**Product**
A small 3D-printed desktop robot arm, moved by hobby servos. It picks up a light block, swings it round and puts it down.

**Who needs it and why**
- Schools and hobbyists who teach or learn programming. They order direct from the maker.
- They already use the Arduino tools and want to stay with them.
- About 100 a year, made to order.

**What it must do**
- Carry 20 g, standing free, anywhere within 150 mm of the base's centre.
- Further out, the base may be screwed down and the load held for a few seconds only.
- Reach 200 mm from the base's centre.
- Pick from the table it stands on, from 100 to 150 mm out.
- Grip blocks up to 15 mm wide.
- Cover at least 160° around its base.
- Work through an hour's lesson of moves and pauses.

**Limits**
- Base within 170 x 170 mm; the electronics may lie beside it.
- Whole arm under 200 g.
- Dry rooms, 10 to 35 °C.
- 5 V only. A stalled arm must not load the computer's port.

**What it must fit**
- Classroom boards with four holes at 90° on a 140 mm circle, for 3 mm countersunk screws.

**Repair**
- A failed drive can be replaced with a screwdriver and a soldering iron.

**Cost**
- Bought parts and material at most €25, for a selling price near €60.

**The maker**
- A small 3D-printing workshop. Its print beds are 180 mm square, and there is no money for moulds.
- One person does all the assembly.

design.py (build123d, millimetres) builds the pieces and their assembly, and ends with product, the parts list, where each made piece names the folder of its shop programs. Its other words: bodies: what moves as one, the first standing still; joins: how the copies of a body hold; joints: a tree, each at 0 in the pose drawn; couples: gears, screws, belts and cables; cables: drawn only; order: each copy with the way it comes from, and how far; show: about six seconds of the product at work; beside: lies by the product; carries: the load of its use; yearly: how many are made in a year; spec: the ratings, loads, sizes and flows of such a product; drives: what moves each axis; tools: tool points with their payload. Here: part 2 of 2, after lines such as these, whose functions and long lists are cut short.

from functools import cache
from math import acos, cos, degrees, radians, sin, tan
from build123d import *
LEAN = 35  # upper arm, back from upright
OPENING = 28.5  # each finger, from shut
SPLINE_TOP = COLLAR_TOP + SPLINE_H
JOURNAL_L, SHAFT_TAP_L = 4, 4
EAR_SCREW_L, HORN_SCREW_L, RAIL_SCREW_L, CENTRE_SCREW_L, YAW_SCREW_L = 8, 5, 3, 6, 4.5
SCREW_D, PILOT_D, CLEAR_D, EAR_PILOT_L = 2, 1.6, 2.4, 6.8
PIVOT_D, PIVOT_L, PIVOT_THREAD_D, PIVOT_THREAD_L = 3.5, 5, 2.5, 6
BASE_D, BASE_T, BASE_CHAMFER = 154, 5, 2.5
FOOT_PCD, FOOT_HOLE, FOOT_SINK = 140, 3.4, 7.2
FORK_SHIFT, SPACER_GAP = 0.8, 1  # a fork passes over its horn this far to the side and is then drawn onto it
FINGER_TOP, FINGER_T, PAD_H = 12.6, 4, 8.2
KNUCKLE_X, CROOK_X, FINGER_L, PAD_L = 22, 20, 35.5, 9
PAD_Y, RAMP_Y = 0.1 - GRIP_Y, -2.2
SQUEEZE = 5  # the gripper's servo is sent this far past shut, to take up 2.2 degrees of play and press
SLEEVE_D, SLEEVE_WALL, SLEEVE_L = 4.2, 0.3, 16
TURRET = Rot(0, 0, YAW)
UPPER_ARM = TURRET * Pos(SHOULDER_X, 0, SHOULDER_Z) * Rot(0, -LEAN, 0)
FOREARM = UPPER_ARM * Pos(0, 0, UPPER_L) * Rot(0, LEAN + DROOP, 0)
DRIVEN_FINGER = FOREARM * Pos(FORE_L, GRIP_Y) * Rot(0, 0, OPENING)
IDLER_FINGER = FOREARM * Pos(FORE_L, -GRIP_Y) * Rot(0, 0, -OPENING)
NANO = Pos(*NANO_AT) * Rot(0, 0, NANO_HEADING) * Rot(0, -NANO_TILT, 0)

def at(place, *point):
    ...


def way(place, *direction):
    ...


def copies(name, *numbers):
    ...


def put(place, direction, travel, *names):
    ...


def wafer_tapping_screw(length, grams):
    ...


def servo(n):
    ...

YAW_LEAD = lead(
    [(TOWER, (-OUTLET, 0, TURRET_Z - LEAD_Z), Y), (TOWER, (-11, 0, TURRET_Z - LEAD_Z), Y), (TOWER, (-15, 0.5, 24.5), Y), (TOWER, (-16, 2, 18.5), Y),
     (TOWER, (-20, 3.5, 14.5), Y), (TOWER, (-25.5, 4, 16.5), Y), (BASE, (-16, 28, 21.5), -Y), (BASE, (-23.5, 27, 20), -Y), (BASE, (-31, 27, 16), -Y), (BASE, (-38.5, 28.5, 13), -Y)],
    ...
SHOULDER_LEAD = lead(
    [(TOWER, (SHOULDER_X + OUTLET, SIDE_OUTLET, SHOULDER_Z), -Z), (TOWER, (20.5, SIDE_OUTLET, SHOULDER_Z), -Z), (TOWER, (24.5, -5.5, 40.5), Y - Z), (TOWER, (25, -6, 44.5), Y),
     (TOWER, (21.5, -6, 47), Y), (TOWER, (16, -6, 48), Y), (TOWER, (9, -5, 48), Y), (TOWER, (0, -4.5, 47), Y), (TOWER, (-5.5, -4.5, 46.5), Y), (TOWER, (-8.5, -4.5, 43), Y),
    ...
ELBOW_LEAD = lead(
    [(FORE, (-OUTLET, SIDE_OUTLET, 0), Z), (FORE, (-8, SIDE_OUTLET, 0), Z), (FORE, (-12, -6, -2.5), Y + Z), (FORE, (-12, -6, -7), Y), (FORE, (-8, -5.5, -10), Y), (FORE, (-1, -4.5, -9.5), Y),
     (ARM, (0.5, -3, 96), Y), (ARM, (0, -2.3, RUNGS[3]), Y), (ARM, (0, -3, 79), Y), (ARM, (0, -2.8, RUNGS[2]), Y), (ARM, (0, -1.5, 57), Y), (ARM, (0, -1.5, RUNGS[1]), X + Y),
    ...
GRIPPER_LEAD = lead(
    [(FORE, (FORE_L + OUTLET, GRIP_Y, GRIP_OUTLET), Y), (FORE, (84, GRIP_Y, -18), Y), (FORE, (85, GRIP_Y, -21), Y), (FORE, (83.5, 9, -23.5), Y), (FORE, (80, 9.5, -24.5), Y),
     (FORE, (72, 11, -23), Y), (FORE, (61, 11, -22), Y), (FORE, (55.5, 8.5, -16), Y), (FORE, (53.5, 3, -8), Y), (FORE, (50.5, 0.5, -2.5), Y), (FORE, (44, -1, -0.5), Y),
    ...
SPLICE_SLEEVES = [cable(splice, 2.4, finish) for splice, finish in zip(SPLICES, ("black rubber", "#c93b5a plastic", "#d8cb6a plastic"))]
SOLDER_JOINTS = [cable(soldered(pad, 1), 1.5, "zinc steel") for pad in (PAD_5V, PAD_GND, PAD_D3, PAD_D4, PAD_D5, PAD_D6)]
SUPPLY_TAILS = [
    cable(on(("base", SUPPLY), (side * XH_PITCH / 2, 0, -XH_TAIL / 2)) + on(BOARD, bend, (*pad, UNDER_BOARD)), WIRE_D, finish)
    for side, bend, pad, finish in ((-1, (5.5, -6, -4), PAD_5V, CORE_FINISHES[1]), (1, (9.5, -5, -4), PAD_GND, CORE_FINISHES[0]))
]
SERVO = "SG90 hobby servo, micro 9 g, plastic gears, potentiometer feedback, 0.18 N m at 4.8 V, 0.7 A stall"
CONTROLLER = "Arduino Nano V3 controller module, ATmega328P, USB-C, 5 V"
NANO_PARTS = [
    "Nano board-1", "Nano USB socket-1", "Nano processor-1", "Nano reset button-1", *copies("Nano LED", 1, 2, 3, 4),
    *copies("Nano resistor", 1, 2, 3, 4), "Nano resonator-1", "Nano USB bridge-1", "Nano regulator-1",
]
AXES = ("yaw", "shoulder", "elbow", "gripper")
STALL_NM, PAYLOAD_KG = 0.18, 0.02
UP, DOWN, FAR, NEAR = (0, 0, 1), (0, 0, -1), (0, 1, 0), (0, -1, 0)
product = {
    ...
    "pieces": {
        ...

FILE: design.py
        "Servo output": {"bought": SERVO, "material": "PA6", "finish": "white plastic", "grams": 0.3,
                         "threads": [{"male": False, "d": SCREW_D, "pitch": 0.4, "from": [0, 0, SPLINE_TOP], "to": [0, 0, SPLINE_TOP - SHAFT_TAP_L]}]},
        "Single horn": {"bought": "micro servo horn, single arm, 21-tooth spline", "material": "acetal (POM)", "finish": "white plastic", "grams": 0.3},
        "Double horn": {"bought": "micro servo horn, double arm, 21-tooth spline", "material": "acetal (POM)", "finish": "white plastic", "grams": 0.45},
        "Short horn": {"bought": "micro servo horn, short single arm 10 mm, 21-tooth spline", "material": "acetal (POM)", "finish": "white plastic", "grams": 0.2},
        "Ear screw": {"bought": f"TAPPING {SCREW_D}x{EAR_SCREW_L}"},
        "Horn screw": wafer_tapping_screw(HORN_SCREW_L, 0.16),
        "Rail screw": wafer_tapping_screw(RAIL_SCREW_L, 0.13),
        "Centre screw": {"bought": f"ISO7045 M{SCREW_D}x{CENTRE_SCREW_L}"},
        "Yaw screw": {"bought": f"wafer head machine screw M{SCREW_D} x {YAW_SCREW_L}, cross recess", "material": "steel", "finish": "zinc steel", "grams": 0.16,
                      "threads": [{"male": True, "d": SCREW_D, "pitch": 0.4, "from": [0, 0, 0], "to": [0, 0, -YAW_SCREW_L]}]},
        "Pivot screw": {"bought": f"pan head shoulder screw for plastics, cross recess, shoulder {PIVOT_D} x {PIVOT_L}, thread {PIVOT_THREAD_D} x {PIVOT_THREAD_L}",
                        "material": "steel", "finish": "blackened steel", "grams": 0.8,
                        "threads": [{"male": True, "d": PIVOT_THREAD_D, "pitch": -1.1, "from": [0, 0, -PIVOT_L], "to": [0, 0, -PIVOT_L - PIVOT_THREAD_L]}]},
        "Lead sleeve": {"bought": f"heat-shrink sleeve 4.8 mm, 2:1, {SLEEVE_L} long", "material": "polyolefin", "finish": "black plastic", "grams": 0.06},
        "Supply socket": {"bought": "JST XH B2B-XH-A power socket, 2 poles, keyed, 3 A, for a 5 V adapter", "material": "PA6", "finish": "white plastic", "grams": 0.25},
        "Nano board": {"bought": CONTROLLER, "material": "FR4", "finish": "#1b2f63 paint", "grams": 2.8},
        "Nano USB socket": {"bought": CONTROLLER, "material": "stainless steel 304", "finish": "stainless steel", "grams": 0.7},
        "Nano processor": {"bought": CONTROLLER, "material": "epoxy", "finish": "black plastic", "grams": 0.2},
        "Nano reset button": {"bought": CONTROLLER, "material": "PA6", "finish": "white plastic", "grams": 0.1},
        "Nano LED": {"bought": CONTROLLER, "material": "epoxy", "finish": "white plastic", "grams": 0.004},
        "Nano resistor": {"bought": CONTROLLER, "material": "ceramic", "finish": "light grey plastic", "grams": 0.002},
        "Nano resonator": {"bought": CONTROLLER, "material": "ceramic", "finish": "light grey plastic", "grams": 0.02},
        "Nano USB bridge": {"bought": CONTROLLER, "material": "epoxy", "finish": "black plastic", "grams": 0.15},
        "Nano regulator": {"bought": CONTROLLER, "material": "epoxy", "finish": "black plastic", "grams": 0.1},
    },
    # The Nano lies loose on the table and the sleeve sits on the gripper's lead; each is counted with the nearest link
    "bodies": {
        "base": ["Base-1", "Double horn-1", "Servo output-1", "Yaw screw-1", *copies("Horn screw", 1, 2), *NANO_PARTS, "Supply socket-1"],
        "turret": ["Turret-1", *copies("Servo case", 1, 2), *copies("Ear screw", 1, 2, 3, 4), "Pivot screw-1"],
        "upper arm": ["Upper arm-1", *copies("Single horn", 1, 2), *copies("Servo output", 2, 3), *copies("Centre screw", 1, 2), *copies("Rail screw", 1, 2)],
        "forearm": ["Forearm-1", *copies("Servo case", 3, 4), *copies("Ear screw", 5, 6, 7, 8), *copies("Pivot screw", 2, 3), "Lead sleeve-1"],
        "driven finger": ["Driven finger-1", "Short horn-1", "Servo output-4", "Centre screw-3"],
        "idler finger": ["Idler finger-1"],
    },
    # Hot-melt glue holds the supply socket under the board
    "joins": [["Supply socket-1", "Nano board-1", "glue"]],
    # The ranges are limits in the controller's program; each servo's own stop lies just beyond its 180 degrees
    "joints": [
        {"name": "yaw", "type": "hinge", "on": "base", "moves": "turret", "at": [0, 0, BASE_T], "axis": UP, "range": [-90, 90]},
        {"name": "shoulder", "type": "hinge", "on": "turret", "moves": "upper arm", "at": at(UPPER_ARM, 0, 0, 0), "axis": way(TURRET, *FAR), "range": [LEAN - 90, LEAN + 90]},
        {"name": "elbow", "type": "hinge", "on": "upper arm", "moves": "forearm", "at": at(FOREARM, 0, 0, 0), "axis": way(TURRET, *FAR), "range": [-175, 5]},
        {"name": "gripper", "type": "hinge", "on": "forearm", "moves": "driven finger", "at": at(DRIVEN_FINGER, 0, 0, FINGER_TOP - FINGER_T), "axis": way(FOREARM, *UP), "range": [-OPENING - SQUEEZE, 60 - OPENING]},
        {"name": "idler", "type": "hinge", "on": "forearm", "moves": "idler finger", "at": at(IDLER_FINGER, 0, 0, FINGER_TOP - FINGER_T), "axis": way(FOREARM, *UP), "range": [OPENING - 60, OPENING + SQUEEZE]},
    ],
    "couples": [{"follows": "idler", "drive": "gripper", "ratio": -1, "between": ["Idler finger-1", "Driven finger-1"]}],
    # Each servo drives its joint directly. Peak is stall, rated is half of it, and the speed is that without load
    "drives": [
        {"joint": joint, "by": servo(n), "rated": STALL_NM / 2, "peak": STALL_NM, "speed": 600, "brake": False}
        for n, joint in enumerate(AXES, 1)
    ],
    # Standing free, the arm carries 20 g within a radius of 150 mm: the centre of mass stays inside the base's rim, and the shoulder at its rated torque or less.
    # Further out the base is screwed down through its four holes, and the load is held only briefly: 0.114 N m at full stretch, of 0.18 at stall. One figure stands for both
    "tools": [{"on": "Driven finger-1", "at": at(DRIVEN_FINGER, FINGER_L - PAD_L / 2, PAD_Y, FINGER_TOP - PAD_H / 2), "payload_kg": PAYLOAD_KG}],
    "carries": [{"on": ["Driven finger-1", "Idler finger-1"], "newtons": PAYLOAD_KG * 10}],
    # Servo rail: 5.1 V from a current-limited 3 A adapter, which is no part of the arm, through the supply socket and SUPPLY_TAILS to the joints on the Nano's 5V and GND pads.
    # The servos' cores start in those joints, so no motor current runs along the board's tracks. They take about 1.1 A while carrying and 2.8 A if all stall, 0.7 A a lead;
    # 0.09 ohm of cord, socket and tails leaves 5.0 V and 4.85 V.
    # USB: data only, for programming and commands. The adapter feeds the controller too. The diode from VBUS to 5V under the Nano is unsoldered,
    # so the servos can't draw on the computer's port, nor the adapter feed it
    # Each servo has its own driver and potentiometer inside, and takes a 50 Hz pulse on its yellow core:
    # yaw from D4 by YAW_LEAD, shoulder from D3 by SHOULDER_LEAD, elbow from D5 by ELBOW_LEAD, gripper from D6 by GRIPPER_LEAD.
    # There is no brake, fan, outside sensor or stop button: pulling the adapter's plug cuts all drives.
    "cables": [*YAW_LEAD, *SHOULDER_LEAD, *ELBOW_LEAD, *GRIPPER_LEAD, *SPLICE_SLEEVES, *SOLDER_JOINTS, *SUPPLY_TAILS],
    # The base's hub is greased before the turret goes on, and the Nano's VBUS diode comes off before the supply socket is glued on.
    # Each lead goes in with its servo, is threaded through the ribs and rungs, and is soldered last; the sleeve, slid onto its lead, is put like a piece
    "order": [
        {"put": ["Base-1"]},
        put(Pos(), DOWN, 15, "Double horn-1"),
        put(Pos(), DOWN, 15, *copies("Horn screw", 1, 2)),
        {"group": "turret", "steps": [
            {"put": ["Turret-1"]},
            put(TURRET, FAR, 25, *servo(1)),
            put(TURRET, DOWN, 20, *copies("Ear screw", 1, 2)),
            put(TURRET, UP, 25, *servo(2)),
            put(TURRET, FAR, 20, *copies("Ear screw", 3, 4)),
            put(TURRET, FAR, 10, "Single horn-1"),
        ]},
        put(Pos(), UP, 20, "@turret"),
        put(Pos(), DOWN, 15, "Yaw screw-1"),
        {"put": ["Upper arm-1"], "path": [way(UPPER_ARM, 0, FORK_SHIFT, 0), way(UPPER_ARM, 0, 0, 40)]},
        put(TURRET, FAR, 15, "Centre screw-1", "Rail screw-1"),
        put(TURRET, NEAR, 20, "Pivot screw-1"),
        {"group": "forearm", "steps": [
            {"put": ["Forearm-1"]},
            put(FOREARM, DOWN, 25, *servo(3)),
            put(FOREARM, FAR, 20, *copies("Ear screw", 5, 6)),
            put(FOREARM, FAR, 10, "Single horn-2"),
            put(FOREARM, UP, 10, "Lead sleeve-1"),
            put(FOREARM, DOWN, 25, *servo(4)),
            put(FOREARM, DOWN, 25, *copies("Ear screw", 7, 8)),
            put(FOREARM, UP, 10, "Short horn-1"),
            put(FOREARM, UP, 15, "Driven finger-1"),
            put(FOREARM, UP, 15, "Centre screw-3"),
            put(FOREARM, UP, 15, "Idler finger-1"),
            put(FOREARM, UP, 20, "Pivot screw-3"),
        ]},
        {"put": ["@forearm"], "path": [way(UPPER_ARM, 0, -FORK_SHIFT, 0), way(UPPER_ARM, 0, 0, 40)]},
        put(TURRET, FAR, 15, "Centre screw-2", "Rail screw-2"),
        put(TURRET, NEAR, 20, "Pivot screw-2"),
        {"group": "controller", "steps": [{"put": NANO_PARTS}, put(NANO, DOWN, 10, "Supply socket-1")]},
        put(Pos(), UP, 20, "@controller"),
    ],
    "show": [
        {"move": {"yaw": 45, "shoulder": 84, "elbow": -28, "gripper": 15}, "seconds": 1.3},
        {"move": {"gripper": -20}, "seconds": 0.5},
        {"move": {"shoulder": 30, "elbow": -60}, "seconds": 0.9},
        {"move": {"yaw": -50}, "seconds": 1.1},
        {"move": {"shoulder": 84, "elbow": -28}, "seconds": 0.9},
        {"move": {"gripper": 15}, "seconds": 0.5},
        {"move": {"yaw": 0, "shoulder": 0, "elbow": 0, "gripper": 0}, "seconds": 1.3},
    ],
    "beside": [*NANO_PARTS, "Supply socket-1"],
    "spec": {"grams": 173, "volts": 5, "mates": [["Base-1", f"PCD {FOOT_PCD}"]], "loads": [{"joint": joint, "newton_metres": STALL_NM} for joint in AXES]},
}
